**Background**

We build handling equipment for foundries, forges and car plants, and sell it through dealers who install and service it. Customers ask for a floor-mounted six-axis industrial robot arm that moves engine blocks, axles and body parts. We expect to sell 400 a year.

**Goals**

- Carry 510 kg with its centre of mass 300 mm ahead of the tool flange and 350 mm off the flange's axis.
- Reach 3076 mm from the first axis to the wrist centre.
- Axis speeds, from base to flange: 80, 75, 70, 70, 70 and 110°/s.
- Serve stations all round the robot, with no dead sector.
- Tilt the tool at least 105° either way and turn it at least 300° either way.
- Repeat a position within ±0.1 mm.
- Let a dealer change any motor without taking a joint apart.

**Constraints**

- Mass at most 3000 kg without the cabinet.
- The foot stays within 1200 × 1200 mm. It bolts to existing bedplates with eight M24 bolts in four pairs, 220 mm apart in each pair, each pair 480 mm from the centre.
- A forklift with tines of 160 × 60 mm must be able to lift it.
- Tool flange to ISO 9409-1-200.
- Supply from our existing 400 V control cabinet, which holds the drives and gives 24 V for brakes.
- Indoor use at 10 to 40 °C, two shifts, protection IP65.
- Mechanical stops on the first three axes must stop the robot at full speed, rated load and full reach, as ISO 10218-1 asks.
- Works cost at most €60,000 without the cabinet.

The designer's answer:

**What 510 kg asks of each joint**

The load weighs 5.0 kN. With everything level, its centre is 590 mm from the wrist centre, 1865 mm from the elbow and 3165 mm from the shoulder. Holding torques, with the links' own weight estimated:

| Axis | Needed at rest, kNm | Given: steady / peak, kNm |
|---|---|---|
| A1 | none, vertical axis | 9.2 / 28.7 |
| A2 | 27.7 before balancing | 12.2 / 31.9 |
| A3 | 9.8 from the load with the wrist bent, 11.0 with the arm | 11.8 / 17.2 |
| A4, A5 | 5.0 kN × 0.686 m = 3.4, 3.5 with the wrist | 3.1 / 4.9 |
| A6 | 5.0 kN × 0.35 m = 1.75 | 1.76 / 3.06 |

"Given" is motor torque × ratio × 0.85, capped by the reducer's rating when steady and by the controller's limit at the peak.

**Carrying the load at full reach**

1. **A hydropneumatic cylinder relieves the shoulder.** Without it, A2 needs 27,700 / (300 × 0.85) = 109 Nm from a 48 Nm motor, and a reducer of more than twice the rating. A counterweight 1 m behind the axis would need some 1600 kg and break the mass limit. The cylinder has a 90 mm bore and a 50 mm rod, so 4398 mm² of annulus. At 141 bar it pulls 62 kN on a 256 mm lever, which is 15.9 kNm. By estimate, with the load's offset turned outward, the motor keeps 12.0 kNm at 20 °C and 12.6 at 10 °C, where the gas pulls less. In a hall below 20 °C the gas is therefore charged to 150 bar, which leaves 11.6.

2. **The wrist motors sit behind the elbow.** They weigh 69 kg together. Moved to the wrist they would add 0.9 kNm at A3 and lose about 0.4 kNm of balance, which takes A3 past its 11.76 kNm rating. Cardan shafts run forward through the arm instead. An iron rear weight adds to the balance.

3. **One link arm, on the left.** A second link on the right would stand in front of the A2 motor, which lies in the column's hood and comes out on that side. The single link is a closed iron box with 23 mm walls. An A2 crash puts 170 kN × 0.318 m = 54 kNm into it. Its inner wall alone, 357 mm deep at the slimmest place, would bear about 110 MPa.

4. **Iron below the elbow, aluminium beyond it.** Mass on the arm costs torque at A2 and A3, so the arm housing, neck, fork and swing housing are A356. The base, column and link arm are ductile iron.

**Driving six axes from few kinds of unit**

5. **Cycloidal reducers carry the joints.** Their own main bearings take the tilting load, so the castings need no separate joint bearings, except at A5. There the cheeks are soft in tilt, and a roller bearing on the left cheek shares the moment.

6. **The cost aim decides the sizes.** A1, A2 and A3 share one motor. A1 and A2 share one reducer size with ratios of 225 and 300. A4, A5 and A6 share another motor. A smaller motor at A1 would add a spare part for every dealer.

7. **Three concentric shafts enter the wrist.** Spur pairs of 28:50 drive A4 and A6. Bevel pairs and two toothed belts in the left cheek lead on to A5 and A6. The belts run dry behind shaft seals. Play in the cardan splines sits ahead of the reduction: 0.16 mm at 10 mm radius, divided by 256, moves the flange 0.02 mm about A5.

**Turning past a full circle, and stopping**

8. **A1 has a trailing stop.** A fixed stop would leave a dead sector. A finger under the column pushes a sliding stop along a track, so the axis passes 185° each way and meets a damper at 187°.

9. **Stops are steel tubes that fold once.** Rubber buffers of the same size take far less energy. Estimated energy of motion against capacity, without what the weight adds over the stroke:
   - A1: 11.3 of 12.5 kJ
   - A2: 7.4 of 8.5 kJ
   - A3: 2.7 of 2.9 kJ
   - A5: 0.69 of 0.70 kJ

   After a crash the damper is renewed and the axis mastered again. The column's lug, which takes A2's blow, has coves of 16 mm at its root on both struck sides, because sharp corners there may yield locally.

**Standing, lifting and cabling**

10. **The foot is Ø1050**, just enough to carry the given bolts on four pads. Two tunnels of 190 × 70 mm take the forklift's tines.

11. **Each motor has one unbroken servo cable.** Cables of 19 mm serve A1 to A3 and 14 mm A4 to A6. They lie in two guide hoses that fold back inside the drum as A1 turns. The cables of A1 and A2 end on the column; those of A3 to A6 run on through a conduit that bows outward at the shoulder and then climbs inside the link arm. Resolver leads end at a board on the column, and one data cable goes to the cabinet.

**Making 400 a year**

- Large links, horns, the cylinder's rear head and rod eye, rear weight, wrist housings and junction box: sand cast, then milled. Patterns suit this volume and allow closed, cored boxes. Most seats carry 3 mm of stock, and core openings must be left.
- Stop cover, stop finger, manifold: cut from S355 plate and milled. Trailing stop: milled from 42CrMo4.
- Drum, connector plate, bracket: cut from sheet or plate, rolled or bent where needed.
- Shafts, pins, sleeves, piston: turned. Bearing seats are ground.
- Spur gears: hobbed from 16MnCr5, hardened and ground.
- Tool flange and A3 shaft: turned from 42CrMo4.
- Bought: motors with brakes and resolvers, reducers, cardan shafts, bevel sets, belts and pulleys, bearings, seals, accumulators, dampers, plugs, hoses and screws.

**Assembly and service**

1. Bolt down the base. Fit the dampers, trailing stop, A1 reducer and drum.
2. Lower the column with its finger. Fit the A1 motor with its input gear.
3. Hang the link arm with the A2 reducer and horns. Fit the A2 motor.
4. Swing in the counterbalance and pin both ends.
5. Build the wrist on a bench, with belts and cheek cover last.
6. Fit the arm, A3 motor and wrist. Push in the wrist motors with their cardan shafts, guided by funnels and by a hand through the access hole. Add the rear weight.
7. Lay cables, fill oil, charge the accumulators and master the axes.

For service, A1 to A3 motors come out with their input gears, and wrist motors with their cardan shafts once the rear weight is off. Before the A2 motor comes out, the links are propped and the counterbalance's oil is let out at the filling valve, until no more comes and the gauge shows nothing. Each dealer gets a hand pump with a return hose for this. Sprung cartridges find a notch at each axis for mastering.

**Check against the brief**

- Payload: met at A6, with 0.7% in hand. Not yet shown at A3, 11.0 of 11.8 kNm, and A2, 12.0 of 12.2, which rest on estimated weights. At 141 bar, A2 would need 12.6 kNm at 10 °C against a steady 12.2. While the hall is below 20 °C, the gas is therefore charged to 150 bar with the arm level at 20 °C, which is 145 on the gauge at 10 °C: 0.9 N/mm² × 4398 mm² × 0.256 m takes 1.0 kNm off the motor and leaves 11.6. The dealer sets it with the hand pump at the filling valve. In a warmer hall it goes back to 141, because at 40 °C, with the link arm leaning 35° back and the loaded arm level, the higher charge would ask 12.6 kNm: 133 bar × 4398 mm² × 0.191 m = 11.2 from the cylinder, and about 1.4 from the weights. Barrel and pins bear the higher charge even if it is left in a hot hall, where a fast stroke brings some 235 bar: 23.5 N/mm² × 90 mm / (2 × 11 mm) = 96 MPa in the barrel, and 103 kN on each pin, which bends it with about 170 MPa. Both are far below yield. The links must be weighed, and the rear weight or cylinder enlarged if A3 or A2 then falls short. **Missed at A4 and A5** in the worst position: 3.5 kNm against a steady rating of 3.14. The motors can hold 4.7 kNm there, and the mean over a swing is lower. The reducer's supplier must confirm it. Until he does, both axes need reducers rated for at least 3.5 kNm, with wrist castings to suit, and the added weight must be counted at A2, A3 and the stops.
- Reach: met, 500 + 1300 + 1276 = 3076 mm.
- Speeds: A1 to A5 stay within their motors' speeds, with A2 fastest at 3750 of 4000 rpm. Lifting at full reach and full speed briefly asks A2 for 12.0 kNm × 1.31 rad/s / 0.85 = 18.5 kW, and A3 for 15.8 kW, from 8 kW motors. Their torque curve must first show 47 Nm at 3750 rpm; then to be tested. A6 needs 3023 rpm, and up to 47 more while A4 and A5 turn, which a 3000 rpm motor would miss by 2%, so the wrist motors are ordered for 3100 rpm; to be tested.
- No dead sector: met, ±185°.
- Tool tilt and turn: met, ±120° and ±350°.
- Repeatability: to be tested.
- Motor change: met on all axes, with the links propped, because each brake leaves with its motor. At A2, props alone don't hold the empty link arm down, which the cylinder lifts with 16.9 kNm at 150 bar against about 12 of weight. So its oil is let out first, while the brake still holds the arm with 90 Nm × 300 = 27 kNm. Then only the weight is left, and it rests on the props. With the new motor in, the oil is pumped back.
- Mass: met as drawn, 2680 of 3000 kg. The larger A4 and A5 reducers and castings must fit in the 320 kg left.
- Foot, bolts and forklift: met, Ø1050 within 1200 mm, eight Ø28 holes in pairs 220 mm apart and 480 mm from the centre, 190 × 70 mm tunnels for 160 × 60 mm tines.
- Flange: met, twelve holes on Ø200 and a Ø125 pilot.
- Supply: the voltages match, 400 V and 24 V. Still to be confirmed for your cabinet: drives of 31 A, 100 A at the peak, for A1 to A3, 15 and 45 A for A4 to A6, and an input for the resolver board.
- Temperature: open until the links are weighed, as A2 has 2% in hand at 20 °C and 5% at 10 °C, with the gas charged to 150 bar in a hall below 20 °C and to 141 in a warmer one. At 141 bar, A2 would pass its steady torque by 3% at 10 °C in the worst pose.
- Two-shift life: not shown; reducers, bearings, belts and the castings' fatigue must be worked out for the duty. IP65: to be tested.
- Stops on A1 to A3: not yet met on A2 and A3. Capacity exceeds the estimated energy of motion, by 7% on A3, 11% on A1 and 15% on A2. That doesn't settle it: the sums must be redone with weighed links and with what motor and weight add over the stroke. The weight alone can bring 12.0 kNm × 0.050 / 0.318 = 1.9 kJ at A2, against 1.1 in hand, and 11.0 kNm × 0.032 / 0.268 = 1.3 kJ at A3, against 0.2. Both axes therefore need larger dampers, for at least 9.3 and 4.0 kJ, and so does A1 if its new sum falls short. To be tested. The A2 dampers fold over 50 mm: 170 kN × 0.050 m = 8.5 kJ, where 45 mm would leave only 3% in hand. They stand 55 mm out of the horns, 5 more than the shorter stroke would need, and A2's range ends 1° sooner each way for it, because a crushed damper leaves the horn only 5 mm from the lug and the piston 4 mm from its end.
- Cost: not costed, so the €60,000 stays open until suppliers have quoted. Shared motors and reducers and sand castings serve it.

Other trade-offs: A4 and A6 have no mechanical stops, only the controller's limits. The A5 damper is no trade-off but a miss: it has 1% in hand on the energy of motion, and the weight can add 3.5 kNm × 0.010 / 0.104 = 0.34 kJ. It must be enlarged to take at least 1.03 kJ.

The model that follows doesn't have the larger A4 and A5 reducers or the larger A2, A3 and A5 dampers yet, and I hold back its release for them.

design.py (build123d, millimetres) builds the pieces and their assembly, and ends with product, the parts list, where each made piece names the folder of its shop programs. Its other words: bodies: what moves as one, the first standing still; joins: how the copies of a body hold; joints: a tree, each at 0 in the pose drawn; stops: copies that meet at the end of a range; loops: pins that close a linkage; couples: gears, screws, belts and cables; followers: pushed along until they touch; cables: drawn only; order: each copy with the way it comes from, and how far; show: about six seconds of the product at work; stands: false if it is held, hung or bolted down; mounted: what a wall, door or bench holds; pushed: stays until it is moved on; carries: the load of its use; yearly: how many are made in a year; spec: the ratings, loads, sizes and flows of such a product; turn: leaves its place by turning; drives: what moves each axis; tools: tool points with their payload. Part 1 of 6:

FILE: design.py
import math
from functools import cache
from typing import NamedTuple

from build123d import *


# ---------------------------------------------------------------- axes and pose
A2_OUT, A2_UP, LINK_LENGTH, ELBOW_DROP, FOREARM, HAND = 500, 1045, 1300, 55, 1275, 290
LEAN, RISE, PITCH, ROLL = 23, 21, 5, 5  # link arm back from upright, arm above level, flange above the arm, flange turned
FIT, LEAD, STOCK = 0.04, 1.0, 3  # least play of a pilot in its bore, lead-in chamfer, machining stock on castings
PRESS, BEARING_PRESS = 0.02, 0.01  # interference of gears and pulleys, and of ball bearings, on their shafts
SLOT_ROOM = 0.5  # of a locating pin, each way along its slot
DRILL_FLAT = 16  # across a cast flat on which a drill starts
CAP_PRESS = 0.35  # by which the flange's rubber sealing cap is larger than its bore
SQUEEZE = 0.14  # share of its room by which a seal is larger than that room

CUT = Mode.SUBTRACT
X = Plane((0, 0, 0), (0, 1, 0), (1, 0, 0))  # sketches on it are in (y, z)
Y = Plane((0, 0, 0), (0, 0, 1), (0, 1, 0))  # sketches on it are in (z, x)
Z = Plane.XY
UP, DOWN, BACK, FRONT, LEFT, RIGHT = (0, 0, 1), (0, 0, -1), (0, 1, 0), (0, -1, 0), (-1, 0, 0), (1, 0, 0)


def polar(r, angle, about=(0, 0)):
    return (about[0] + r * math.cos(math.radians(angle)), about[1] + r * math.sin(math.radians(angle)))


def sliding(d):
    """A pilot that slides into the H7 bore d, closely enough to centre a motor on its reducer."""
    return d - FIT


def circle_of(r, count, start=0, about=(0, 0)):
    return [polar(r, start + 360 * k / count, about) for k in range(count)]


def groups_of(r, groups, count, step, start):
    return [polar(r, start + 360 * g / groups + step * (k - (count - 1) / 2)) for g in range(groups) for k in range(count)]


# ISO 261 pitch, ISO 273 clearance hole, ISO 4762 head and key
METRIC = {3: (0.5, 3.4, 5.5, 2.5), 6: (1, 6.6, 10, 5), 8: (1.25, 9, 13, 6), 10: (1.5, 11, 16, 8), 12: (1.75, 13.5, 18, 10), 16: (2, 17.5, 24, 14), 20: (2.5, 22, 30, 17)}


class Holes(NamedTuple):
    """Holes in the face at `level` above the plane `on`; `way` is the side that the face looks to. A tapped hole has d at its thread's size."""
    on: Plane
    level: float
    way: int
    at: list
    d: float
    depth: float
    thread: float = 0
    pitch: float = 0
    reamed: bool = False
    sink: float = 0

    def places(self, lift=0.0):
        return [self.on.location * Pos(u, v, self.level + self.way * lift) * Rot(0 if self.way > 0 else 180, 0, 0) for u, v in self.at]

    @property
    def drill(self):
        return round(self.d - self.pitch + 0.001, 1)


def tapped(on, level, way, at, size, length, pitch=None):
    pitch = pitch or METRIC[size][0]
    return Holes(on, level, way, at, size, length + 3 * pitch, length, pitch)


def clear(on, level, way, at, size, depth):
    return Holes(on, level, way, at, METRIC[size][1], depth)


def dowelled(on, level, way, at, d, depth):
    return Holes(on, level, way, at, d, depth, reamed=True)


def gauge_hole(on, level, way, depth, at=(0, 0)):
    """The thread of a mastering cartridge, drilled through for its pin."""
    return tapped(on, level, way, [at], 10, 9)._replace(depth=depth)


def notch(on, level, way=1, at=(0, 0)):
    """The cone into which a mastering cartridge's pin drops."""
    return Holes(on, level, way, [at], 6, 0.5)


def radial(angle, z):
    return Plane((0, 0, z), (0, 0, 1), (*polar(1, angle), 0))


def round_x(x, angle, about=(0, 0)):
    """A plane that looks away from an axis along x."""
    return Plane((x, *about), RIGHT, (0, *polar(1, angle)))


class Key(NamedTuple):
    """A parallel key's shaft, its section, and the depth of its seat in the shaft."""
    shaft: float
    width: float
    height: float
    depth: float

    @property
    def floor(self):
        return self.shaft / 2 - self.depth

    @property
    def roof(self):
        return self.floor + self.height + 0.3


class Seat(NamedTuple):
    """A round machined seat: its floor lies at `level` above the plane `on` and looks to the side `way`. `inside` is the hole that is there before; of a spigot, the diameter that stands."""
    name: str
    on: Plane
    level: float
    way: int
    d: float
    depth: float
    inside: float = 0
    at: list = [(0, 0)]
    lead: float = 0
    spigot: bool = False

    places = Holes.places


class Slot(NamedTuple):
    """A short slot for a pin that only sets an angle. It points at the pin or pilot `toward`, which sets the place."""
    on: Plane
    level: float
    way: int
    at: tuple
    toward: tuple
    pin: float
    depth: float

    @property
    def outline(self):
        angle = math.degrees(math.atan2(self.toward[1] - self.at[1], self.toward[0] - self.at[0]))
        return [(*polar(s * SLOT_ROOM, angle, self.at), (self.pin + FIT) / 2) for s in (-1, 1)]


class Flat(NamedTuple):
    """A pad that is faced within a rounded outline."""
    name: str
    on: Plane
    level: float
    way: int
    outline: list
    stock: float = STOCK


def faced(name, on, level, way, d, inside=0, at=[(0, 0)]):
    return Seat(name, on, level, way, d, STOCK + 1, inside, at)


def bored(name, on, mouth, way, d, depth, inside=None, at=[(0, 0)], lead=LEAD):
    return Seat(name, on, mouth - way * depth, way, d, depth, d - 2 * STOCK if inside is None else inside, at, lead)


# ---------------------------------------------------------------- bought drive units
class Reducer(NamedTuple):
    """Two-stage cycloidal reducer. z = 0 is the case's mounting face; the carrier looks to +z."""
    flange: tuple  # diameter, height
    nose: tuple  # diameter, height
    pilot: tuple  # diameter, depth
    carrier: tuple  # diameter, height of its face
    case_screw: int
    case_holes: list
    carrier_screw: int
    carrier_holes: list
    grip: float  # depth of the carrier's threads; 0: bolts pass through it
    input_d: float
    discs: tuple  # where its two cycloid discs begin and end
    rating: float  # the torque that it is rated to run with, N m
    kg: float


class Motor(NamedTuple):
    """Brushless servomotor. z = 0 is the mounting face; the shaft points to -z."""
    side: float
    flange: float
    length: float
    pilot: float
    screw: int
    screw_circle: float
    shaft: tuple  # diameter, length
    kg: float


MAIN = Reducer((572, 95), (480, 132), (470, 40), (390, 153), 20, circle_of(265, 20), 20, circle_of(160, 18), 36, 56, (3, 82), 12760, 240)
ELBOW = Reducer((490, 33), (395, 103), (410, 90), (330, 112), 16, circle_of(222, 20, 3), 16, circle_of(130, 18), 30, 50, (-53, 51), 11760, 160)
ROLL_GEAR = Reducer((286, 60), (240, 110), (240, 14), (200, 116), 10, circle_of(131, 20, 171)[1:], 12, groups_of(76, 3, 4, 15, 60) + circle_of(57, 3, 60), 0, 56, (8, 74), 3136, 42)
PITCH_GEAR = Reducer((280, 41), (238, 77), (238, 18), (212, 80), 10, circle_of(129, 24, 7.5), 10, circle_of(96, 18), 20, 34, (0, 44), 3136, 33)
FLANGE_GEAR = Reducer((244, 38), (204, 40), (200, 48), (176, 44), 8, groups_of(112, 4, 7, 8.5, 45), 10, groups_of(76, 3, 7, 13.5, 90), 22, 34, (-29, 7), 1764, 22)
MAIN_MOTOR = Motor(180, 190, 316, 180, 12, 215, (38, 80), 46)
WRIST_MOTOR = Motor(148, 155, 280, 130, 10, 165, (32, 58), 23)
MOTOR_FLANGE, MOTOR_PILOT, REAR_COVER, A4_BOLT_SEAT = 14, 4, 3, 10
MOTOR_KEY = (30, 40)  # middle and length
MOTOR_SEAL = (MAIN_MOTOR.shaft[0], 48, MOTOR_PILOT)  # keeps the reducer's oil out of a main motor: shaft, bore and width
CENTRE_THREAD, DRAW_GRIP = (12, 1.75, 28), 24  # DIN 332 DS M12 in the end of each motor's shaft, and how far a draw bolt goes into it
DRAW_BOLT = {"A1": 140, "A2": 140, "A3": 220}  # each clamps its reducer's input gear to the motor's shaft
DRAW_SEAT = {axis: MAIN_MOTOR.shaft[1] - DRAW_GRIP + length for axis, length in DRAW_BOLT.items()}  # of its head, from the motor's face
LEAD_SIZE = {(f"A{k}", kind): d for k in range(1, 7) for kind, d in (("power", 19 if k < 4 else 14), ("resolver", 8))}  # servo cables 4G10 and 4G4, each with a brake pair, and resolver cables
DATA_LEAD, EARTH_LEAD, CONDUIT, BEND = 8, 6, 54.5, 3.25  # the conduit is of size NW 48; fixed leads are bent to this many diameters
PLUG = {"power": (40, 46, 78, 120), "resolver": (23, 28, 58, 34)}  # thread, outside, length, and distance from the motor's end
RATIO = {"A1": 225, "A2": 300, "A3": 300, "A4": 141, "A5": 201, "A6": 57}
KEY = {20: Key(20, 6, 6, 3.5), 32: Key(32, 10, 8, 5), 38: Key(38, 10, 8, 5)}  # DIN 6885-1
LOW_KEY = {32: Key(32, 10, 6, 3.7), 48: Key(48, 14, 6, 4)}  # DIN 6885-3, for hollow shafts
GAUGE_REACH, GAUGE_GAP = {"long": 66, "middle": 32, "short": 18}, 2  # mastering cartridges: from the seat to the pin's tip, which rests this far off the other link
CIRCLIP = {20: (19, 1.2), 25: (23.9, 1.2), 35: (33, 1.5), 63: (60, 2)}  # DIN 471 groove and thickness
BEARING = {"6004": (20, 42, 12), "6304": (20, 52, 15), "6404": (20, 72, 19), "6205": (25, 52, 15), "6006": (30, 55, 13), "6007": (35, 62, 14), "6307": (35, 80, 21), "NCF2917": (85, 120, 22), "SL045010": (50, 80, 40)}


def tight(bearing):
    """The N7 seat of a bearing's outer ring."""
    return BEARING[bearing][1] - PRESS


def seat_for(d):
    """The k5 seat of an inner ring, or a k6 shaft end for an H7 hub."""
    return d + BEARING_PRESS


# ---------------------------------------------------------------- base frame
FOOT_R, SKIRT_R, PAD_HALF, PAD_TOP, PAD_BACK, SOLE = 525, 505, 158, 34, 440, 10
DRUM_R, DRUM_LOW, DRUM_TOP, DRUM_SHEET = 435, 124, 572, 2
DECK, RIM_TOP, PEDESTAL_TOP = 130, 152, 400
TUNNEL_X, TUNNEL_Z, TUNNEL = 277, 72, (190, 70)
ANCHORS = Holes(Z, PAD_TOP, 1, [polar(math.hypot(480, 110), q + s * math.degrees(math.atan2(110, 480))) for q in (0, 90, 180, 270) for s in (-1, 1)], 28, PAD_TOP + 4)
ANCHOR_WASHER, ANCHOR_END = (25, 56, 6), 4  # the bolts are drawn only this far into the bedplate
DRAINS = Holes(Z, DECK, 1, [(x, y) for x in (-90, 90) for y in (-320, 320)], 9, 30)  # they drain the deck, and the casting is screwed to the mill's plate through them
DRUM_SCREW_Z, DRUM_SCREW_ANGLES = 138, (-90, 30, 150)
LAP, LAP_SCREW_Z, CLINCH_HOLE = 6, (330, 520), 8.7  # the drum's two shells lap this many degrees either side of the rear screws
A1_SEAT = Z.offset(PEDESTAL_TOP)
STOP_R, STOP_TRACK, STOP_SHELF, STOP_COVER = 334, (52, 48), (381, 68), 15  # trailing stop; its track: width and depth; its shelf: radius and half angle
STOP_SLIDER, STOP_HORN = (51.8, 7, 47.7), (32, 3, 45)  # shoe and horn: width, half angle, height
DAMPER, DAMPER_FOOT, DAMPER_AT = (40, 180, 125), (30, 16), (328.5, 45)  # crush dampers: diameter, length, stroke; their feet; radius and angle of their middles. Each takes 12.5 kJ; the laden robot brings 11.3 at full reach and speed
STOP_RUN = DAMPER_AT[1] - STOP_SLIDER[1] - math.degrees(math.asin((DAMPER[1] + STOP_SLIDER[0]) / 2 / STOP_R))
STOP_COVER_HOLES = tapped(Z, PEDESTAL_TOP, 1, [polar(STOP_R + r, s * a) for r in (-36, 36) for a in (8, 24, 41, 58) for s in (-1, 1)], 10, 22)
TRACK_DRAINS = Holes(Z, PEDESTAL_TOP - STOP_TRACK[1], 1, [polar(STOP_R + 14, s * DAMPER_AT[1]) for s in (-1, 1)], 10, 24)
POST_AT, POST, POST_THREAD = polar(296, 51), (18, 140), (12, 1.75, 18)  # carries the notch for mastering A1: diameter and height
CLAMP_FOOT, CLAMP_HEIGHT = 46, 42  # half the screw spacing, and the conduit's height, of the bought clamp
HOSES = {"main": (50, CLAMP_HEIGHT), "wrist": (42.5, CLAMP_HEIGHT + 47)}  # guide hoses round A1, the second inside the first's fold: diameter, and height in the clamps
HOSE_LANES = {"main": {"A1": (-10, -6), "A2": (0, 11.5), "A3": (10, -6)}, "wrist": {"A4": (-7.5, -7.5), "A5": (7.5, -7.5), "A6": (7.5, 7.5), "data": (-7.5, 7.5)}}  # where each cable lies in its hose
HOSE_R, HOSE_FOLD, HOSE_ENDS = (408, 402), 244, {"base": (362, 136, 154), "column": (366, 128, 570)}  # radii of the lower and upper runs; angle at which the fold begins; radius, angle and seat of the two clamps
HOSE_HOLES = {link: tapped(Z, z, 1 if link == "base" else -1, [polar(r + s * CLAMP_FOOT, angle) for s in (-1, 1)], 8, 14) for link, (r, angle, z) in HOSE_ENDS.items()}
SOCKET_Y, SOCKET_PAD, SOCKET_PLATE, SOCKET_SHEET = 418, 154, (210, 70, 150), 3  # connector plate at the rear
MOTOR_SOCKET, DATA_SOCKET = 62, 28  # their holes
SOCKETS = {"main": (-45, 205, MOTOR_SOCKET), "wrist": (45, 255, MOTOR_SOCKET), "data": (-55, 280, DATA_SOCKET)}  # x, z and hole
EARTH_BOLT = (50, 180)  # x and z
SOCKET_PLATE_HOLES = tapped(Z, SOCKET_PAD, 1, [(x, 370) for x in (-88, 88)], 10, 22)
DRUM_WINDOW = (SOCKET_PLATE[0] + 6, SOCKET_PAD + SOCKET_PLATE[2] + 4)

# ---------------------------------------------------------------- rotating column
PLATE_R, PLATE_LOW, PLATE_RIM, PLATE_TOP, PLATE_PAD, CAST_PAD = 447, 578, 593, 604, 608, 613
HOOD_LEFT, HOOD_WALL, HOOD_MOUTH, WELL_R, MOTOR_WALL = -55, 28, 396, 195, 30
HOOD = [(-55, 252, -418, 215), (140, 234, -380, 200), (340, 200, -295, 130)]  # x, radius round A2, front and rear of the foot
HOOD_CHEEK = [(1340, 125), (1274, 158), (1170, 192), (1045, 222), (900, 260), (760, 286), (560, 296)]  # z, x of the right cheek
HOOD_CROWN = [(-820, -48), (-500, 0), (-200, 26), (60, 20), (300, -15)]  # y, and how far the cheek stands out there
TURRET = [(272, 598), (270, 625), (254, 655), (233, 682), (226, 800)]
A1_FACE = PEDESTAL_TOP + MAIN.carrier[1]
A2_FACE = HOOD_LEFT - MAIN.carrier[1]
A2_CARRIER = Plane((A2_FACE, -A2_OUT, A2_UP), (0, 1, 0), (1, 0, 0))
A2_CENTRE = (-A2_OUT, A2_UP)
GAUGE_PAD = A2_UP + 254
A2_LUG, LUG_RIB = (-30, 22), (258, 20)  # where the lug for both A2 buffers starts round A2, and its arc; the same round A1 of the rib that backs it inside the hood
RIB_FOOT = (120, 35)  # that rib also props the hood on the A1 hub: radius of the cove that spreads its load, and its arc along the well
LUG_COVE = 16  # radius of the coves at the root of the A2 buffers' lug
CORE = 100  # the holes for the motors' shafts
PIVOT, BALANCER_X, EYE, EYE_WIDTH = (600, 1000), -355, (260, -20), 40  # counterbalance: pivot on the column, eye on the link arm
FINGER_SEAT, FINGER, FINGER_FOOT, FINGER_SCREW = A1_FACE - 7, (50, 128, 90, 60), (200, 30), 75  # pushes the trailing stop: thickness, length, width at root and tip
BEAM_X, BEAM_WALL, BEAM_WINDOW, BEAM_CORE_HOLE, BEAM_DRAIN = (-240, -130), 22, (349, 682, 64), (440, 865, 70), (262, 619, 16)  # box beam to the counterbalance's pivot
BEAM = [(40, 626, 36), (346, 626, 36), (*PIVOT, 82), (50, 764, 36)]
WELL_DRAINS, SUMP, DRAIN = (30, 270), (182, 24), (18, 568, 315)  # of the A1 motor's well: angles; radius and diameter of each sump; bore, height and outer end of its duct, which passes the reducer
RISER_AT, RISER, RISER_GRIP = (-50, 337), 90, (16, 3, 6)  # the hole through which the cables rise; depth, height and width of its grommet's lip
RISER_LANES = {"A1": (-14, -24), "A2": (12, -24), "A3": (-22, 12), "A4": (2, -5), "A5": (2, 12), "A6": (2, 29), "data": (26, 10)}
BEAM_LANES = {("A3", "power"): (0, -14), ("A4", "power"): (-17, 0), ("A5", "power"): (0, 4), ("A6", "power"): (17, 0),  # where the arm's leads pass the beam's window and enter the conduit
              ("A3", "resolver"): (-15, 14), ("A4", "resolver"): (-5, 18), ("A5", "resolver"): (5, 18), ("A6", "resolver"): (15, 14)}
BOX_AT, BOX, BOX_WALL, LID = (103, 337), (190, 130, 80), 6, 6  # junction box of the resolver leads; no motor cable enters it
BOX_FLOOR, GASKET, GASKET_SEATED = 8, 2, 1.6
LID_AT = BOX[2] + GASKET_SEATED
BOX_FEET, LID_CORNERS, LID_SIDES = ([(x, s * y) for x in along for s in (-1, 1)] for along, y in (((-52, 52), 44), ((-83, 83), 53), ((0,), 59.5)))
LID_HOLES, LIMITER = LID_CORNERS + LID_SIDES, (6.4, 8, GASKET_SEATED)  # a steel sleeve round each lid screw sets the gasket's squeeze
BOARD, BOARD_HOLES, STANDOFF = (148, 100, 1.6), [(x, s * y) for x, y in ((-68, 44), (-2, 33), (68, 44)) for s in (-1, 1)], 12
BOARD_TOP = BOX_FLOOR + STANDOFF + BOARD[2]
GLANDS = {"A1": (46, -43), "A2": (14, -43), "A3": (-18, -43), "A4": (-18, 43), "A5": (14, 43), "A6": (46, 43), "data": (-62, 0)}  # in the lid, each over its socket on the board
GLAND = (16, 1.5, 20, 27)  # thread, pitch, across flats and height
BRACKET_CLAMP, BRACKET_FOOT, BRACKET_SHEET = (-484, -100), (30, 6), 10  # the clamp's foot lies along the conduit: half the screw spacing, and its thickness
PLATE_HOLES = tapped(Z, PLATE_PAD, 1, [(-385, -130), (-385, -70)], 10, 38)
SPARE_HOLES = tapped(Z, CAST_PAD, 1, [(385, -130), (385, -70), (385, 135), (-385, 135), (-317, -130)], 10, 43)
BRACKET_OUTLINE = [*((*at, 20) for at in PLATE_HOLES.at), *((BRACKET_CLAMP[0], BRACKET_CLAMP[1] + s * BRACKET_FOOT[0], 20) for s in (1, -1))]

# ---------------------------------------------------------------- link arm
# z, outer face, crease, inner face, half depth, half depth of the outer face
LINK_ROWS = [(14, -478, -325, -214, 279, 207), (160, -495, -338, -214, 266, 188), (290, -508, -349, -216, 251, 170), (400, -517, -358, -238, 236, 152), (560, -523, -368, -257, 213, 132),
             (780, -514, -372, -266, 194, 118), (1000, -492, -368, -266, 188, 114), (1160, -467, -362, -263, 196, 132), (1300, -442, -362, -262, 205, 168)]
LINK_CROWN = [(15, -431), (30, -418), (45, -404), (58, -392), (70, -381), (80, -370)]  # angle round A3, outer face
LINK_WALL, LINK_HUB, HUB_SLANT, ELBOW_RECESS, ELBOW_WALL = 23, (-276, -322), 8, 336, 35
OUTER_LUG, LUG_SLANT, PIN = (-440, -385), 22, (60, 50, 58, 90)  # pin: shoulder and journal diameters and lengths
PIN_THREAD = (16, 34)  # for its screw, from the floor of its bore: size and length
A2_SEAT = Plane((A2_FACE, 0, 0), (0, 1, 0), (1, 0, 0))
BOSS_FACE = -150
A3_SEAT = Plane((BOSS_FACE, 0, 0), (0, -1, 0), (-1, 0, 0))
A3_CARRIER = Plane((BOSS_FACE, 0, LINK_LENGTH), (0, -1, 0), (-1, 0, 0))
A3_FACE = BOSS_FACE - ELBOW.carrier[1]
LINK_HOLES = [Holes(X, x, way, [(y, z) for y in (-70, 70) for z in (560, 900)], 9, 80) for x, way in ((-530, -1), (-240, 1))]  # the casting is screwed to the mill's plate through these
INLET = (-383, -105)  # where the conduit enters
INLET_LEAN, INLET_COLLAR = 15, (-27, 27)  # the ball joint that holds it there points outward, so that the conduit's loop bows away from the hub as A2 goes forward
LOOP_RUN = 200  # that loop runs straight ahead of the bracket's clamp, which gives it slack for the whole range of A2
A3_GAUGE_AT, A3_FINGER_END = (-40, -307), -124  # the cartridge on the arm finds the finger's notch with the arm square to the link arm
A3_LUG = (-84, 20)  # from the front of the link arm: where the lug for both A3 buffers starts, and its arc
# stop horns: radius and height of the buffers, angles of the buffer seats, of the tail and of the screws
A2_HORN = dict(r=318, z=95, seats=(209.5,), tail=150, screws=(162, 180, 198), mirror=126)
A3_HORN = dict(r=268, z=58, seats=(-34, 34), screws=(-15, 3, 21), turn=36)
STRAP, BUFFER = 25, {"A2": (50, 55), "A3": (50, 50)}  # every buffer is a steel crush damper, renewed after a crash; these are the white caps of A2's and A3's
A2_HEAD = 66  # of each A2 horn
A2_DAMPER, A2_SOCKET = (40, 25), 52  # diameter of A2's dampers, and how deep they stand in the heads; the socket, in which their folds have room

# ---------------------------------------------------------------- counterbalance
# For a hall of 20 C or more, filled to 112 bar at 20 C with the link arm upright. Fully forward, 1.6 l have gone into the accumulators' 6.3 l of nitrogen: 153 bar at rest and 186 after a fast stroke.
TOP_PRESSURE = 235  # bar, after a fast stroke at 55 C with the higher charge for a cold hall; the burst disc opens at 300
BORE, ROD, BARREL_D, COLLAR_D, COLLAR, TIE_R = 90, 50, 112, 152, 36, 62
HEAD_FACE, BARREL_LENGTH, MANIFOLD, PISTON = 108, 485, (140, 396, 56), 56  # the piston has travel left, and the manifold clears the link arm, when a buffer of A2 is crushed
EYE_R, EYE_NECK, ROD_LENGTH, VESSEL_OUT, VESSEL = 62, 122, 540, 164, (172, 290)
EYE_SLOT, SLOT_WALL = [(*EYE, EYE_R + 10), (420, -20, 60), (420, 220, 30)], 16  # the room for the rod's eye between the link arm's lugs, and the wall that shuts it off from the hollow
ROD_THREAD, PISTON_THREAD, ROD_SPIGOT, ROD_NECK, ROD_FLATS = (36, 2, 45), (36, 2, 36), (40, 18), (46, 22), (41, 16)  # spigot and neck: diameter and length; flats: across and width
HEAD_PLATE, SPIGOT = 28, 8
MANIFOLD_ARM, GALLERY_Z, OIL_PORT = 68, 30, 37.5
PORT_FACE, PORT_SEAL = (32, 2), {12: (12.7, 18, 1.5), 16: (16.7, 24, 1.5), 30: (31, 39, 2)}  # each port is spot-faced to ISO 9974-1 for a bonded seal: diameter and depth; the seals by thread
ROD_BUSH, ROD_SEAL, WIPER, ROD_GLAND = (55, 40), (60, 8), (60, 7), (96, 14, 4)  # outside and length; the gland also has a spigot, which closes the seal's groove
BARREL_SEAL, SPIGOT_SEAL = (95, 3, 2.4), (35, 3)  # O-rings: bore, cord, depth of the groove
PISTON_SEAL, GUIDE_RINGS, SPIGOT_GROOVE = (80, 23, 10), [(87, z, 9.7) for z in (6, 40.3)], (35.4, -11, 4)  # grooves: diameter, from, width
TIES = circle_of(TIE_R, 4, 45)

# ---------------------------------------------------------------- arm
ARM_FRONT, ARM_REAR, ARM_WALL, MOTOR_PAD, MOTOR_STEP, MOUTH = -675, 440, 14, 98, 165, 232
# y, half width, half height, fullness
ARM_ROWS = [(ARM_FRONT, 143, 143, 2), (-600, 141, 143, 2), (-450, 133, 146, 2.1), (-320, 116, 158, 2.3), (-190, 95, 176, 2.7), (-50, 84, 198, 3.2), (120, 82, 222, 3.8), (280, 82, 241, 4.5), (ARM_REAR, 83, 254, 6)]
HATCH, ARM_CLAMP = (-300, -20, 90, 130), (-20, -270, 162)  # y, z, diameter and x of the access cap; seat of the conduit clamp
SIDE_BOSS = (-420, -150, 28, 110)  # y, z, diameter and x of the small boss under the access cap
LEAD_CLAMP = (90, 172, 76)  # seat of the holder for the leads behind the A3 motor
GUIDE_WEBS, GUIDE_HOLE = (-478, 286), (68, 76, 15)  # webs whose funnels lead the cardan shafts in; a hand through the access hole lifts each into its hub: y; hole, funnel and thickness
A3_SEAL = (55, 72, 8, BOSS_FACE + ELBOW.pilot[1] + 14)  # shaft, bore, width and where it starts; the input gear passes through it, and its lip runs on an induction-hardened journal
A3_HUB, A3_WAIST, A3_SPIGOT = (56, 6, MAIN_MOTOR.shaft[1], 84), (36, 94, 113, 130), (32, 49.5)  # diameters, and lengths from the motor's face, the spigot's from its shoulder; the cardan shafts' boots pass the waist
A3_BOWL, A3_FIT = (BOSS_FACE + ELBOW.pilot[1] + 5, 18), 55  # the reducer's back lies in a bowl in the arm's side: its floor and its wall; the length of the pilot that fits
A3_SHOULDER = MOTOR_PAD - BOSS_FACE - ELBOW.pilot[1] - 10
A3_SHAFT_END = A3_SHOULDER + A3_SPIGOT[1]
WEIGHT_PAD, WEIGHT_HOLES = 98, [(350, -258), (285, 138), (360, 146)]
WEIGHT_SEAT, WEIGHT_BUSH = WEIGHT_PAD + 30, (16.5, 22, 16)  # dowel bushes round two of the screws carry the weight in shear
# rear weight: y, left, right, bottom, top
WEIGHT_ROWS = [(205, 70, 112, -262, 140), (250, 48, 158, -298, 170), (330, 34, 192, -324, 190), (470, 24, 240, -356, 198), (630, 20, 287, -388, 186), (780, 20, 274, -402, 140), (880, 26, 226, -382, 60), (938, 44, 166, -326, -36), (960, 74, 116, -240, -130)]
WEIGHT_WALL, WEIGHT_RIDGE, CHANNEL = 16, 90, (635, -215, 104)  # the channel for the leads: its end, floor and roof

# ---------------------------------------------------------------- wrist (origin at the wrist centre
NECK_FRONT, NECK_REAR, NECK_WALL, NECK_BOSS = 520, FOREARM + ARM_FRONT, 584, 624
NECK_PIN, NECK_SCREWS = polar(131, 171), circle_of(131, 2)  # two small screws hold the neck to the A4 reducer until the ring screws go in
MODULE, PINION_TEETH, GEAR_TEETH, GEAR_WIDTH, BACKLASH = 2, 28, 50, 18, 0.12
GEAR_Y = {"A4": 534, "A6": 558}
GEAR_KEY = {"A4": LOW_KEY[48], "A6": LOW_KEY[32]}
TUBE_BORE, SHORT_KEY, TUBE_KEY, YOKE_KEY, LONG_KEY = 21, 16, 22, 25, 40
PINION_OUT = MODULE * (PINION_TEETH + GEAR_TEETH) / 2
PINION_SLEEVE, PINION_COLLAR = (63, 85), (70, 4)  # steel sleeves that hold each pinion's two bearings 70 apart: diameter and length
PINION_SEAT = NECK_WALL - PINION_COLLAR[1]
SLEEVE_CLIP, PINION_O_RING, PINION_GROOVE = NECK_BOSS + 0.2, (58, 3), (58.4, -28, 4)  # a circlip holds each sleeve, and an O-ring seals it, when the warm neck lets go of it
YOKE_Y, YOKE_BALL, FRONT_HUB, REAR_HUB = 672, 24, 32, 54
PLUNGE, CARDAN_PAD = 7, (24, 8)  # room from each ball of a cardan shaft to the floor of its cup; the foam pad there centres the shaft and gives 3 more
CUP, CARDAN_ROLLER = (48, 25.5, 10), (11, 13, 20)  # a joint's closed cup: diameter, radius of the boot's seat, and mouth; its two needle rollers: diameter, from and to
FLANK_PLAY = 0.16  # by which a stub's splines are narrower than the hub's grooves; under 0.4 minutes of arc at any wrist axis
SPLINE_HUB, SPLINE, STUB_SEAL = 74, (18, 22, 5, 23), (20, 2.5, 24)  # length of the hub that takes the front cup's stub; DIN ISO 14 6 x 18 x 22 and its length; O-ring and its bore
FRONT_JOINT_Y, REAR_JOINT_AT = YOKE_Y + SPLINE_HUB + YOKE_BALL, WRIST_MOTOR.shaft[1] + YOKE_BALL
CARDAN_RUN = FOREARM + ARM_REAR - REAR_JOINT_AT - FRONT_JOINT_Y
BEVEL_TEETH, BIG_BEVEL, SMALL_BEVEL, BEVEL_TOE, SHIM = (22, 28), 3, 2.5, 0.75, 1  # the toe as a share of the cone distance; a shim behind each bevel gear sets the backlash
STATION = {"A6": 318, "A5": 202}  # 2 short of the belts' centres: they go on slack, and the rollers take up 2 to 6 of their length
BELT_TEETH, BELT_PITCH, BELT_WIDTH = 36, 8, 20
PULLEY_WIDTH, PULLEY_FLANGE, TAPER_BUSH = 28, 98, (57, 25.4)  # 36-8M-20 with its bush 1610, which lies flush with the outer face
BELT_X = {"A6": 123, "A5": 152.5}  # the pulleys' inner faces
BUSH_X = {axis: x + PULLEY_WIDTH - TAPER_BUSH[1] for axis, x in BELT_X.items()}
ROLLER_TEETH, ROLLER_WIDTH, ECCENTRIC, TENSION_SEAT, TENSION_HUB = 32, 22, 6, 121, (34, 22, 28, 17)  # tensioners; hub: diameter, foot, height, and the seat of its screw
TENSION_SCREW, TENSION_POST = {"A6": (-29, 116), "A5": (25, 95)}, (8.4, 18, 30)  # z and y; the A5 tensioner's post stands 7.6 clear of the A6 belt's teeth
SLEEVE_D, SLEEVE_FLANGE, SLEEVE_SEAT, SLEEVE_END, SLEEVE_START = 90, 114, 112, 118, 52
SLEEVE_O_RING, SLEEVE_GROOVE = (85, 3), (85.4, 86, 4)
SHAFT_SEAL = {"pinion": (20, 42, 7), "inner": (20, 35, 7), "cross": (25, 47, 7), "idler": (35, 55, 8), "core": (20, 26, 4), "swing": (90, 120, 12)}  # DIN 3760: shaft, bore, width
SLEEVE_HOLES = circle_of(51, 4, 45)
BIG_HUB, SMALL_HUB = 65, 50  # from the apex to the bearing behind each bevel pinion
LEFT_FACE, LEFT_INNER, RIGHT_INNER, RIGHT_FACE, BELT_FLOOR = -147, -115, 159, 193, -124
LEFT_CHEEK, RIGHT_CHEEK_R, CAP = (115, 72), 135, (140, 168, 6)
CHEEK_MARK = (172, 6, 2, -141)  # groove across the left cheek's rim, by which A5 is set for mastering: angle, width, depth and where it starts
CAP_HOLES = circle_of(77, 4, 45)
BELT_ROOM = [(0, 0, 94), (STATION["A6"], 0, 53)]
FORK_FACE = NECK_FRONT - ROLL_GEAR.carrier[1]
# y, left, right, half height, fullness
FORK_ROWS = [(0, -140, RIGHT_FACE - 2, 114, 6), (110, -140, RIGHT_FACE - 2, 120, 5), (200, -140, 188, 124, 3.6), (275, -139, 164, 128, 2.6), (330, -134, 140, 131, 2.1), (350, -132, 132, 132, 2)]
FORK_ROOM = [(174, -48, 160, 36, 30), (205, -80, 165, 66, 56), (250, -92, 152, 96, 84), (310, -92, 126, 108, 92), (372, -84, 98, 98, 84)]  # y, left, right, half height, corner
WEB_CORE = 65  # the cored hole for the inner shaft's bearing
SADDLE, SADDLE_FROM = [(0, 150, 9), (40, 160, 6), (80, 199, 3.2), (118, 254, 2.3), (150, 300, 2)], 70  # z, depth and fullness of the fork's crotch; where it begins
COVER_ROWS = [(LEFT_FACE, 113, 71.5, STATION["A6"]), (-161, 111.5, 68.5, 314), (-173, 108, 65, 288), (-184, 101, 62, 236), (-193, 85, 51, 204), (-199, 52, 26, 160)]  # x, front and rear radius, rear centre
COVER_HOLES = [polar(104, a) for a in (100, 150, 210, 260)] + [(y, s * (104 - y * 0.13)) for y in (70, 130, 230) for s in (-1, 1)] + [polar(64, a, (STATION["A6"], 0)) for a in (-75, 0, 75)]
COVER_PINS = [polar(104, 180), (275, 68)]
COVER_SEAT, COVER_BEARING, COVER_FLOOR = -156, -182, -183
COVER_NOTCH = 12
COVER_ROOM = [(LEFT_FACE + 5, 93, 53, STATION["A6"]), (-153, 92.5, 52, STATION["A6"]), (-158, 92, 50, 296), (-181, 91, 58, STATION["A5"]), (COVER_FLOOR, 88, 55, STATION["A5"])]
COVER_HATCH = 44  # the A5 belt is tensioned through it, with the input shaft in its outer bearing
A5_STOP, A5_LUG, A5_BUFFER = (-100, 104, 30.5), (-110, 26, 45), (25, 25)  # x, radius and angle of the buffers' seats on the fork; side, half angle and apex of the swing housing's lug
A5_OVERRUN, CROTCH_WALL = 126, 11  # A5's angle at the end of a buffer's stroke, and the wall behind the hollows that make room for it
TENSION_PAD = A5_STOP[0] + 13  # inner face of the pad that takes the tensioners' screws
A5_GAUGE_AT = polar(114, 10)  # the cartridge in the right cheek finds the notch in the reducer's nose with the wrist straight
SWING_LEFT, SWING_RIGHT, SWING_FRONT = -84, RIGHT_INNER - PITCH_GEAR.carrier[1], -198
SWING_BEARING = BEARING["NCF2917"][2] + SHAFT_SEAL["swing"][2]  # depth of the seat for the bearing and its seal
SWING_NOSE = [(121, -172, 30), (100, -128, 80)]  # radius, y and blend where the swing housing swells to the A6 reducer
A4_SEAT = Plane((0, NECK_FRONT, 0), (0, 0, 1), (0, -1, 0))
A5_SEAT = X.offset(SWING_RIGHT)
A6_SEAT = Plane((0, SWING_FRONT, 0), (0, 0, 1), (0, -1, 0))
# tool flange to ISO 9409-1-200: outside, bolt circle, pilot bore
TOOL_D, TOOL_CIRCLE, TOOL_PILOT, TOOL_HEIGHT, TOOL_BORE_DEPTH = 240, 200, 125, HAND + SWING_FRONT - FLANGE_GEAR.carrier[1], 24
A5_WASHER = (10.5, 20, 2)  # hardened, under each screw that holds the A5 carrier
LANES = {("A3", "power"): (-14, -3), ("A4", "power"): (16, 2), ("A5", "power"): (8, 15), ("A6", "power"): (-8, 15),  # where each of the arm's leads lies at the conduit's end and in the holder
         ("A3", "resolver"): (-9, -17), ("A4", "resolver"): (15, -11), ("A5", "resolver"): (4, -18), ("A6", "resolver"): (2, -2)}

FLOOR = Pos(0, 0, ANCHOR_END)  # the bedplate's face, on which the sole lies
LINK = FLOOR * Pos(0, -A2_OUT, A2_UP) * Rot(-LEAN, 0, 0)
ARM = LINK * Pos(0, 0, LINK_LENGTH) * Rot(LEAN - RISE, 0, 0)
FORK = ARM * Pos(0, -FOREARM, -ELBOW_DROP)
SWING = FORK * Rot(-PITCH, 0, 0)


def point(frame, *at):
    return [round(v, 3) for v in (frame * Pos(*at)).position]


def way(frame, *along):
    return [round(v, 6) for v in (frame * Pos(*along)).position - frame.position]


def facing(frame, origin, z, x):
    return frame * Plane(origin, x, z).location


_eye, _pivot = Vector(point(LINK, BALANCER_X, *EYE)), Vector(point(FLOOR, BALANCER_X, *PIVOT))
REACHED = (_eye - _pivot).length
BALANCER = Plane(_pivot, (1, 0, 0), _eye - _pivot).location  # z runs from the pivot to the rod's eye


# ================================================================ features
def barrel(d, low, high, on=Z, at=((0, 0),), mode=Mode.ADD):
    """Round bosses or bores along the normal of `on`."""
    add([Solid.make_cylinder(d / 2, abs(high - low)).moved(on.location * Pos(u, v, min(low, high))) for u, v in at], mode=mode)


def slab(x, y, z, on=Z, mode=Mode.ADD):
    """A block between the given limits."""
    add(Solid.make_box(x[1] - x[0], y[1] - y[0], z[1] - z[0]).moved(on.location * Pos(x[0], y[0], z[0])), mode=mode)


def section_of(profile):
    """A closed outline of (radius, height) or (radius, height, corner radius) points."""
    face = Face(Wire.make_polygon([(p[0], 0, p[1]) for p in profile]))
    for r, z, corner in (p for p in profile if len(p) == 3):
        face = face.fillet_2d(corner, [min(face.vertices(), key=lambda v: math.hypot(v.X - r, v.Z - z))])
    return face


def turned(profile, on=Z, mode=Mode.ADD, start=0, arc=360):
    """A profile revolved about the normal of `on`."""
    revolve(section_of(profile).moved(on.location * Rot(0, 0, start)), Axis(on.origin, on.z_dir), arc, mode=mode)

def hull(circles, on=Z, level=0.0):
    """The outline round corner circles (u, v, radius), given anticlockwise."""
    turns = [math.atan2(b[1] - a[1], b[0] - a[0]) - math.acos((a[2] - b[2]) / math.hypot(b[0] - a[0], b[1] - a[1])) for a, b in zip(circles, [*circles[1:], circles[0]])]
    spot = lambda c, t: on.from_local_coords((c[0] + c[2] * math.cos(t), c[1] + c[2] * math.sin(t), level))
    edges = []
    for k, c in enumerate(circles):
        before, after = turns[k - 1], turns[k - 1] + (turns[k] - turns[k - 1]) % math.tau
        edges += [Edge.make_three_point_arc(spot(c, before), spot(c, (before + after) / 2), spot(c, after)), Edge.make_line(spot(c, after), spot(circles[(k + 1) % len(circles)], after))]
    return Wire(edges)


def corners(u, v, r):
    """Corner circles of a rounded rectangle between the limits u and v."""
    return [(u[0] + r, v[0] + r, r), (u[1] - r, v[0] + r, r), (u[1] - r, v[1] - r, r), (u[0] + r, v[1] - r, r)]


def grown(circles, by):
    return [(u, v, r + by) for u, v, r in circles]


def prism(circles, low, high, on=Z, mode=Mode.ADD, draft=0.0):
    """A rounded outline extruded from `low` to `high`; it shrinks toward `high` by its draft."""
    if draft:
        loft([Face(hull(circles, on, low)), Face(hull(grown(circles, -abs(high - low) * math.tan(math.radians(draft))), on, high))], ruled=True, mode=mode)
    else:
        extrude(Face(hull(circles, on, low)), high - low, dir=on.z_dir, mode=mode)


def sector(inside, outside, half, corner, level=0.0, beyond=0.0):
    """Part of a ring about the z axis, to `half` degrees either side of +x and `beyond` further."""
    arcs = [Edge.make_three_point_arc(*((*polar(r, s * (half + math.degrees(math.asin(beyond / r)))), level) for s in (-1, 0, 1))) for r in (inside, outside)]
    face = Face(Wire([*arcs, *(Edge.make_line(arcs[0] @ end, arcs[1] @ end) for end in (0, 1))]))
    return face.fillet_2d(corner, face.vertices())


def squared(angle, n):
    """A point of the unit curve between a circle (n = 2) and a square."""
    return polar(sum(abs(v) ** n for v in polar(1, angle)) ** (-1 / n), angle)


def oval(y, left, right, bottom, top, n, ridge=None):
    """A section across y, between an ellipse (n = 2) and a rectangle; it is highest at x = ridge."""
    ridge, b, points = (left + right) / 2 if ridge is None else ridge, (top - bottom) / 2, []
    for c, s in (squared(90 + k * 360 / 32, n) for k in range(32)):
        points.append(Vector(ridge + c * (right - ridge if c > 0 else ridge - left), y, bottom + b + b * s))
    return Face(Wire([Edge.make_spline(points, periodic=True, parameters=list(range(33)))]))


def between(rows, at):
    """The row at `at`, on a smooth curve through the given rows that never overshoots them."""
    k = max(min(sum(r[0] <= at for r in rows) - 1, len(rows) - 2), 0)
    rate = lambda j: [(v - u) / (rows[j + 1][0] - rows[j][0]) for u, v in zip(rows[j], rows[j + 1])]
    slope = lambda j: [2 * p * q / (p + q) if p * q > 0 else 0 for p, q in zip(rate(max(j - 1, 0)), rate(min(j, len(rows) - 2)))]
    h = rows[k + 1][0] - rows[k][0]
    t = (at - rows[k][0]) / h
    return [(1 + 2 * t) * (1 - t) ** 2 * a + t * (1 - t) ** 2 * h * p + t * t * (3 - 2 * t) * b + t * t * (t - 1) * h * q for a, b, p, q in zip(rows[k], rows[k + 1], slope(k), slope(k + 1))]


def evenly(rows, first, last, count):
    return [between(rows, first + (last - first) * k / (count - 1)) for k in range(count)]


def drill(*patterns):
    """Drills, and taps at the major diameter, each pattern; the drill's point is 118 degrees."""
    for h in patterns:
        r = h.drill / 2
        thread = [(h.d / 2, 0), (h.d / 2, -h.thread), (r, -h.thread)] if h.thread else [(r, 0)]
        mouth = [(h.sink / 2, 0), (h.d / 2, (h.d - h.sink) / 2)] if h.sink else thread[:1]
        tool = Solid.revolve(section_of([(0, 0), *mouth, *thread[1:], (r, -h.depth), (0, -h.depth - 0.6 * r)]), 360, Axis.Z)
        add([tool.moved(place) for place in h.places()], mode=CUT)


def drill_flats(*patterns):
    """Sinks a flat into a sloping cast skin at each hole, so that the drill starts square."""
    for h in patterns:
        barrel(DRILL_FLAT, h.level, h.level + h.way * DRILL_FLAT, h.on, h.at, CUT)


def recess(d, floor, mouth, on=Z, at=((0, 0),), lead=LEAD):
    """A machined seat from its floor up to the face at `mouth`, with a lead-in."""
    up = math.copysign(1, mouth - floor)
    tool = Solid.revolve(section_of([(0, floor), (d / 2, floor), (d / 2, mouth - up * lead), (d / 2 + lead, mouth), (0, mouth)]), 360, Axis.Z)
    add([tool.moved(on.location * Pos(u, v)) for u, v in at], mode=CUT)


def machine(*cuts):
    """Takes the stock off a casting's seats and pads."""
    for cut in cuts:
        if isinstance(cut, Flat):
            prism(cut.outline, cut.level, cut.level + cut.way * (cut.stock + 1), cut.on, CUT)
            continue
        if isinstance(cut, Slot):
            prism(cut.outline, cut.level - cut.way * cut.depth, cut.level + cut.way, cut.on, CUT)
            continue
        r, inside = cut.d / 2, cut.inside / 2 if cut.spigot else 0
        mouth = [(r, cut.depth - cut.lead), (r + cut.lead, cut.depth)] if cut.lead else [(r, cut.depth)]
        tool = Solid.revolve(section_of([(inside, 0), (r, 0), *mouth, (inside, cut.depth)]), 360, Axis.Z)
        add([tool.moved(place) for place in cut.places()], mode=CUT)


def keyway(key, low, high):
    slab((0, key.roof), (-key.width / 2, key.width / 2), (low, high), mode=CUT)


def key_outline(key, middle, length):
    return [(0, middle + s * (length - key.width) / 2, key.width / 2) for s in (-1, 1)]


def keyseats(seats):
    for key, middle, length in seats:
        prism(key_outline(key, middle, length), key.floor, key.shaft / 2 + 1, X, CUT)


def fitted_key(key, middle, length):
    prism(key_outline(key, middle, length), key.floor, key.floor + key.height, X)


def stepped(steps, bore=0.0, grooves=(), lead=0.5):
    """The profile of a shaft from steps (diameter, from, to), with chamfered ends and circlip grooves (shaft, from)."""
    outside = []
    for d, low, high in steps:
        outside.append((d / 2, low))
        for shaft, z in grooves:
            if low <= z < high:
                root, width = CIRCLIP[shaft][0] / 2, CIRCLIP[shaft][1] + 0.1
                outside += [(d / 2, z), (root, z), (root, z + width), (d / 2, z + width)]
        outside.append((d / 2, high))
    (r0, z0), (r1, z1) = outside[0], outside[-1]
    return [(bore / 2, z0), (r0 - lead, z0), (r0, z0 + lead), *outside[1:-1], (r1, z1 - lead), (r1 - lead, z1), (bore / 2, z1)]


def machined(casting, seats, holes):
    with BuildPart() as piece:
        add(casting)
        for cuts in seats.values():
            machine(*cuts)
        drill(*holes)
    return piece.part


def revolved(profile, seats=()):
    with BuildPart() as piece:
        turned(profile)
        keyseats(seats)
    return piece.part


def bolted(profile, *patterns):
    with BuildPart() as piece:
        turned(profile)
        drill(*patterns)
    return piece.part


def grooved(r, *grooves):
    """The points of grooves (diameter, from, width) in a length of radius r."""
    return [p for d, z, width in grooves for p in ((r, z), (d / 2, z), (d / 2, z + width), (r, z + width))]


def threaded_end(z, up, shoulder, size):
    d, pitch, length = size
    return [(shoulder, z), (d / 2 - 1.5, z), (d / 2 - 1.5, z + up * 5), (d / 2, z + up * 5), (d / 2, z + up * (length - 2)), (d / 2 - 2, z + up * length), (0, z + up * length)]


def tooth_gap(module, r, place):
    """An involute gap at 20 degrees, on +x of the pitch circle r; `place` takes its points into space."""
    slant = math.radians(20)
    involute = lambda a: math.tan(a) - a
    half = lambda q: math.degrees((math.pi * module / 2 + BACKLASH) / (2 * r) - involute(slant) + involute(math.acos(min(1, r * math.cos(slant) / q))))
    radii = [r - module + 2.2 * module * k / 4 for k in range(5)]
    up, down = ([place(*polar(q, s * half(q))) for q in radii] for s in (1, -1))
    root_up, root_down = (place(*polar(r - 1.25 * module, s * 0.7 * half(radii[0]))) for s in (1, -1))
    lines = [(root_down, root_up), (root_up, up[0]), (up[-1], down[-1]), (down[0], root_down)]
    return Wire([Edge.make_spline(up), Edge.make_spline(down), *(Edge.make_line(*l) for l in lines)])


def tooth_gaps(teeth, low, high):
    """As the hob leaves them; a tooth stands on +x."""
    gap = Solid.extrude(Face(tooth_gap(MODULE, MODULE * teeth / 2, lambda x, y: Vector(x, y, low))), (0, 0, high - low))
    add([gap.moved(Rot(0, 0, 360 * (k + 0.5) / teeth)) for k in range(teeth)], mode=CUT)


def case_threads(g, seat, length):
    return tapped(seat, 0, 1, g.case_holes, g.case_screw, length)


def carrier_screws(g, seat, wall):
    return clear(seat, g.carrier[1] + wall, 1, g.carrier_holes, g.carrier_screw, wall + 3)


def motor_pilot(m, seat, inside):
    return bored("motor pilot", seat, 0, 1, m.pilot, MOTOR_PILOT + 1, inside)


def motor_threads(m, seat, length):
    return tapped(seat, 0, 1, circle_of(m.screw_circle / 2, 4, 45), m.screw, length)


# ================================================================ base
DRUM_HOLES = [tapped(radial(a, DRUM_SCREW_Z), DRUM_R - 0.2, 1, [(0, 0)], 6, 13) for a in DRUM_SCREW_ANGLES]
POST_HOLE = tapped(Z, PEDESTAL_TOP, 1, [POST_AT], POST_THREAD[0], POST_THREAD[2] + 2)
BASE_HOLES = [ANCHORS, DRAINS, TRACK_DRAINS, STOP_COVER_HOLES, POST_HOLE, SOCKET_PLATE_HOLES, HOSE_HOLES["base"], case_threads(MAIN, A1_SEAT, 38), *DRUM_HOLES]
BASE_SOLE = [faced("sole", Z, 0, -1, 2 * FOOT_R + 10, 780)]
BASE_SEATS = [faced("reducer seat", Z, PEDESTAL_TOP, 1, 2 * STOP_SHELF[0] + 4, MAIN.pilot[0] - 2 * STOCK), bored("reducer pilot", Z, PEDESTAL_TOP, 1, MAIN.pilot[0], MAIN.pilot[1] + 2),
              Seat("drum seat", Z, DRUM_LOW, 1, 2 * DRUM_R + 42, RIM_TOP - DRUM_LOW + STOCK, 2 * DRUM_R - 0.4, spigot=True), Flat("connector pad", Z, SOCKET_PAD, 1, corners((-110, 110), (341, 424), 15)),
              faced("anchor seats", Z, PAD_TOP, 1, ANCHOR_WASHER[1] + 2, ANCHORS.d, ANCHORS.at)]


def base_room():
    """The hollow under the deck and in the pedestal."""
    with BuildPart() as room:
        prism(corners((-160, 160), (-410, 410), 36), -20, DECK - 22)
        for side in (-1, 1):
            loft([Face(hull([(side * 404, y, r) for y in (-far, far)], Z, z)) for z, far, r in ((-20, 265, 14), (102, 150, 11))], ruled=True)
        turned([(0, 0), (150, 0), (150, DECK + 4), (262, DECK + 4, 20), (254, 302, 20), (234, 328, 10), (0, 328)])
        for side in (-1, 1):
            prism(corners(sorted((side * 330, side * 404)), (-170, 170), 14), -20, SOLE)
        extrude(sector(200, STOP_SHELF[0] - 22, STOP_SHELF[1] - 4, 30, DECK + 4), PEDESTAL_TOP - STOP_TRACK[1] - DECK - 24, dir=UP)
    return room.part


def base_casting():
    top, rim, pad = PEDESTAL_TOP + STOCK, DRUM_R + STOCK, PAD_TOP + 2
    with BuildPart() as base:
        turned([(0, SOLE), (396, SOLE), (400, -STOCK), (438, -STOCK), (442, SOLE), (SKIRT_R, SOLE), (SKIRT_R - 1, 24, 20), (444, DRUM_LOW + STOCK), (rim, DRUM_LOW + STOCK), (rim - 1, RIM_TOP), (416, RIM_TOP), (412, DECK, 5), (296, DECK, 14),
                (MAIN.flange[0] / 2, top), (0, top)])
        for angle in (0, 90, 180, 270):  # a scallop and a pad for each pair of anchors
            side = Plane((0, 0, 0), (*polar(1, angle + 90), 0), (*polar(1, angle), 0))
            loft([Face(hull(corners((-half, half), (pad, 400), 8), side, r)) for r, half in ((PAD_BACK, 128), (PAD_BACK + 20, 146), (FOOT_R + 5, 154))], ruled=True, mode=CUT)
            with BuildPart(mode=Mode.ADD):
                turned([(400, -STOCK), (FOOT_R, -STOCK), (FOOT_R, pad, 4), (400, pad)], start=angle - 30, arc=60)
                prism(corners((410, 560), (-PAD_HALF, PAD_HALF), 20), -10, 60, Z.rotated((0, 0, angle)), Mode.INTERSECT)
        extrude(sector(250, *STOP_SHELF, 25, DECK - 5), top - DECK + 5, dir=UP)  # shelf for the trailing stop
        turned([(0, PEDESTAL_TOP - 50), (MAIN.pilot[0] / 2 - STOCK, PEDESTAL_TOP - 50, 6), (MAIN.pilot[0] / 2 - STOCK, top), (0, top)], mode=CUT)
        prism(corners((-106, 106), (345, 420), 15), DECK - 5, SOCKET_PAD + STOCK, draft=3)  # pad for the connector plate
        barrel(26, DECK - 5, HOSE_HOLES["base"].level, at=HOSE_HOLES["base"].at)  # bosses for the hose's clamp
        for x in (-TUNNEL_X, TUNNEL_X):
            prism(corners((TUNNEL_Z - TUNNEL[1] / 2, TUNNEL_Z + TUNNEL[1] / 2), (x - TUNNEL[0] / 2, x + TUNNEL[0] / 2), 16), -600, 600, Y, CUT)
        add(base_room(), mode=CUT)
    return base.part


def stop_track(stock=0.0):
    return sector(STOP_R - STOP_TRACK[0] / 2 + stock, STOP_R + STOP_TRACK[0] / 2 - stock, DAMPER_AT[1], 10.5, PEDESTAL_TOP + stock, DAMPER[1] / 2 - stock)


def make_base_frame():
    with BuildPart() as base:
        add(base_casting())
        machine(*BASE_SOLE, *BASE_SEATS)
        extrude(stop_track(), STOP_TRACK[1], dir=DOWN, mode=CUT)
        drill(*BASE_HOLES)
    return base.part


class Shell(NamedTuple):
    """Part of a rolled tube, with holes as (angle, height, diameter)."""
    r: float
    top: float
    start: float
    arc: float
    holes: list


LAP_SCREWS = [(a, z) for a in DRUM_SCREW_ANGLES[1:] for z in LAP_SCREW_Z]
REAR_ARC = DRUM_SCREW_ANGLES[2] - DRUM_SCREW_ANGLES[1]
FRONT_SHELL = Shell(DRUM_R, DRUM_TOP, DRUM_SCREW_ANGLES[2] - LAP, 360 - REAR_ARC + 2 * LAP, [*((a, DRUM_SCREW_Z, 7) for a in DRUM_SCREW_ANGLES), *((*at, CLINCH_HOLE) for at in LAP_SCREWS)])
REAR_SHELL = Shell(DRUM_R + DRUM_SHEET, DRUM_TOP + 3, DRUM_SCREW_ANGLES[1] - LAP, REAR_ARC + 2 * LAP, [*((a, DRUM_SCREW_Z, 7) for a in DRUM_SCREW_ANGLES[1:]), *((*at, 7) for at in LAP_SCREWS)])


def rolled(s):
    turned([(s.r, DRUM_LOW), (s.r + DRUM_SHEET, DRUM_LOW), (s.r + DRUM_SHEET, s.top), (s.r, s.top)], start=s.start, arc=s.arc)
    for angle, z, d in s.holes:
        barrel(d, s.r - 2, s.r + 4, radial(angle, z), mode=CUT)


def make_front_shell():
    with BuildPart() as shell:
        rolled(FRONT_SHELL)
    return shell.part


def make_rear_shell():
    with BuildPart() as shell:
        rolled(REAR_SHELL)
        half = math.degrees(DRUM_WINDOW[0] / 2 / REAR_SHELL.r)  # window for the sockets
        turned([(400, DRUM_LOW - 1), (450, DRUM_LOW - 1), (450, DRUM_WINDOW[1]), (400, DRUM_WINDOW[1])], mode=CUT, start=90 - half, arc=2 * half)
    return shell.part


def make_edge_strip():
    with BuildPart() as strip:
        r, top = DRUM_R + DRUM_SHEET, DRUM_TOP
        turned([(r, top - 26), (r + 2, top - 26), (r + 2.5, top + 3, 2), (DRUM_R - 2, top + 3, 1.5), (DRUM_R - 2, top - 14), (DRUM_R, top - 14), (DRUM_R, top), (r, top)], start=REAR_SHELL.start + REAR_SHELL.arc + 0.2, arc=359.6 - REAR_SHELL.arc)
    return strip.part


def make_connector_plate():
    (width, foot, height), t = SOCKET_PLATE, SOCKET_SHEET
    with BuildPart() as plate:
        with BuildSketch(X):
            Polygon((-foot, 0), (0, 0), (0, height), (-t, height), (-t, t), (-foot, t), align=None)
            fillet(vertices().sort_by_distance((0, 0))[0], 2 * t)
            fillet(vertices().sort_by_distance((-t, t))[0], t)
        extrude(amount=width / 2, both=True)
        barrel(METRIC[10][1], -1, t + 1, at=[(x, y - SOCKET_Y) for x, y in SOCKET_PLATE_HOLES.at], mode=CUT)
        for x, z, d in SOCKETS.values():
            barrel(d, -t - 1, 1, Y, [(z - SOCKET_PAD, x)], CUT)
        barrel(METRIC[8][1], -t - 1, 1, Y, [(EARTH_BOLT[1] - SOCKET_PAD, EARTH_BOLT[0])], CUT)
    return plate.part


def arc_slot(half, width):
    with BuildSketch(mode=Mode.PRIVATE) as slot:
        SlotArc(Edge.make_three_point_arc(*(polar(STOP_R, a) for a in (-half, 0, half))), width)
    return slot.sketch.face()


def make_trailing_stop():
    width, half, height = STOP_SLIDER
    with BuildPart() as slider:
        extrude(arc_slot(half, width), height, dir=UP)
        extrude(arc_slot(STOP_HORN[1], STOP_HORN[0]), height + STOP_HORN[2], dir=UP)
    return slider.part


DAMPER_PLACES = [Rot(0, 0, s * DAMPER_AT[1]) * Pos(DAMPER_AT[0], 0, -STOP_TRACK[1]) * Rot(0, 0, 90 - 90 * s) for s in (-1, 1)]
SUNK_HEAD = 17.92  # ISO 10642 M8: the finger passes over the dampers' screws
DAMPER_THREAD = tapped(Z, STOP_TRACK[1], 1, [(0, (DAMPER[1] - DAMPER_FOOT[1]) / 2)], 8, 14)
STOP_COVER_DRILLING = [clear(Z, STOP_COVER, 1, STOP_COVER_HOLES.at, 10, STOP_COVER + 3), clear(Z, STOP_COVER, 1, [tuple(point(at, *DAMPER_THREAD.at[0], 0)[:2]) for at in DAMPER_PLACES], 8, STOP_COVER + 3)._replace(sink=SUNK_HEAD + 0.4)]


def stop_cover_plate():
    """Its slot lets the horn follow a damper's whole stroke."""
    with BuildPart() as cover:
        extrude(sector(MAIN.flange[0] / 2 + 2, STOP_SHELF[0], STOP_SHELF[1] - 4, 10), STOP_COVER, dir=UP)
        prism([(*POST_AT, POST[0] / 2 + 1), (*(0.9 * v for v in POST_AT), POST[0] / 2 + 1)], 0, STOP_COVER, mode=CUT)  # round the notch post
        extrude(arc_slot(STOP_RUN + STOP_HORN[1] + math.degrees(DAMPER[2] / STOP_R), STOP_HORN[0] + 4), STOP_COVER, dir=UP, mode=CUT)
    return cover.part


def make_stop_cover():
    return machined(stop_cover_plate(), {}, STOP_COVER_DRILLING)
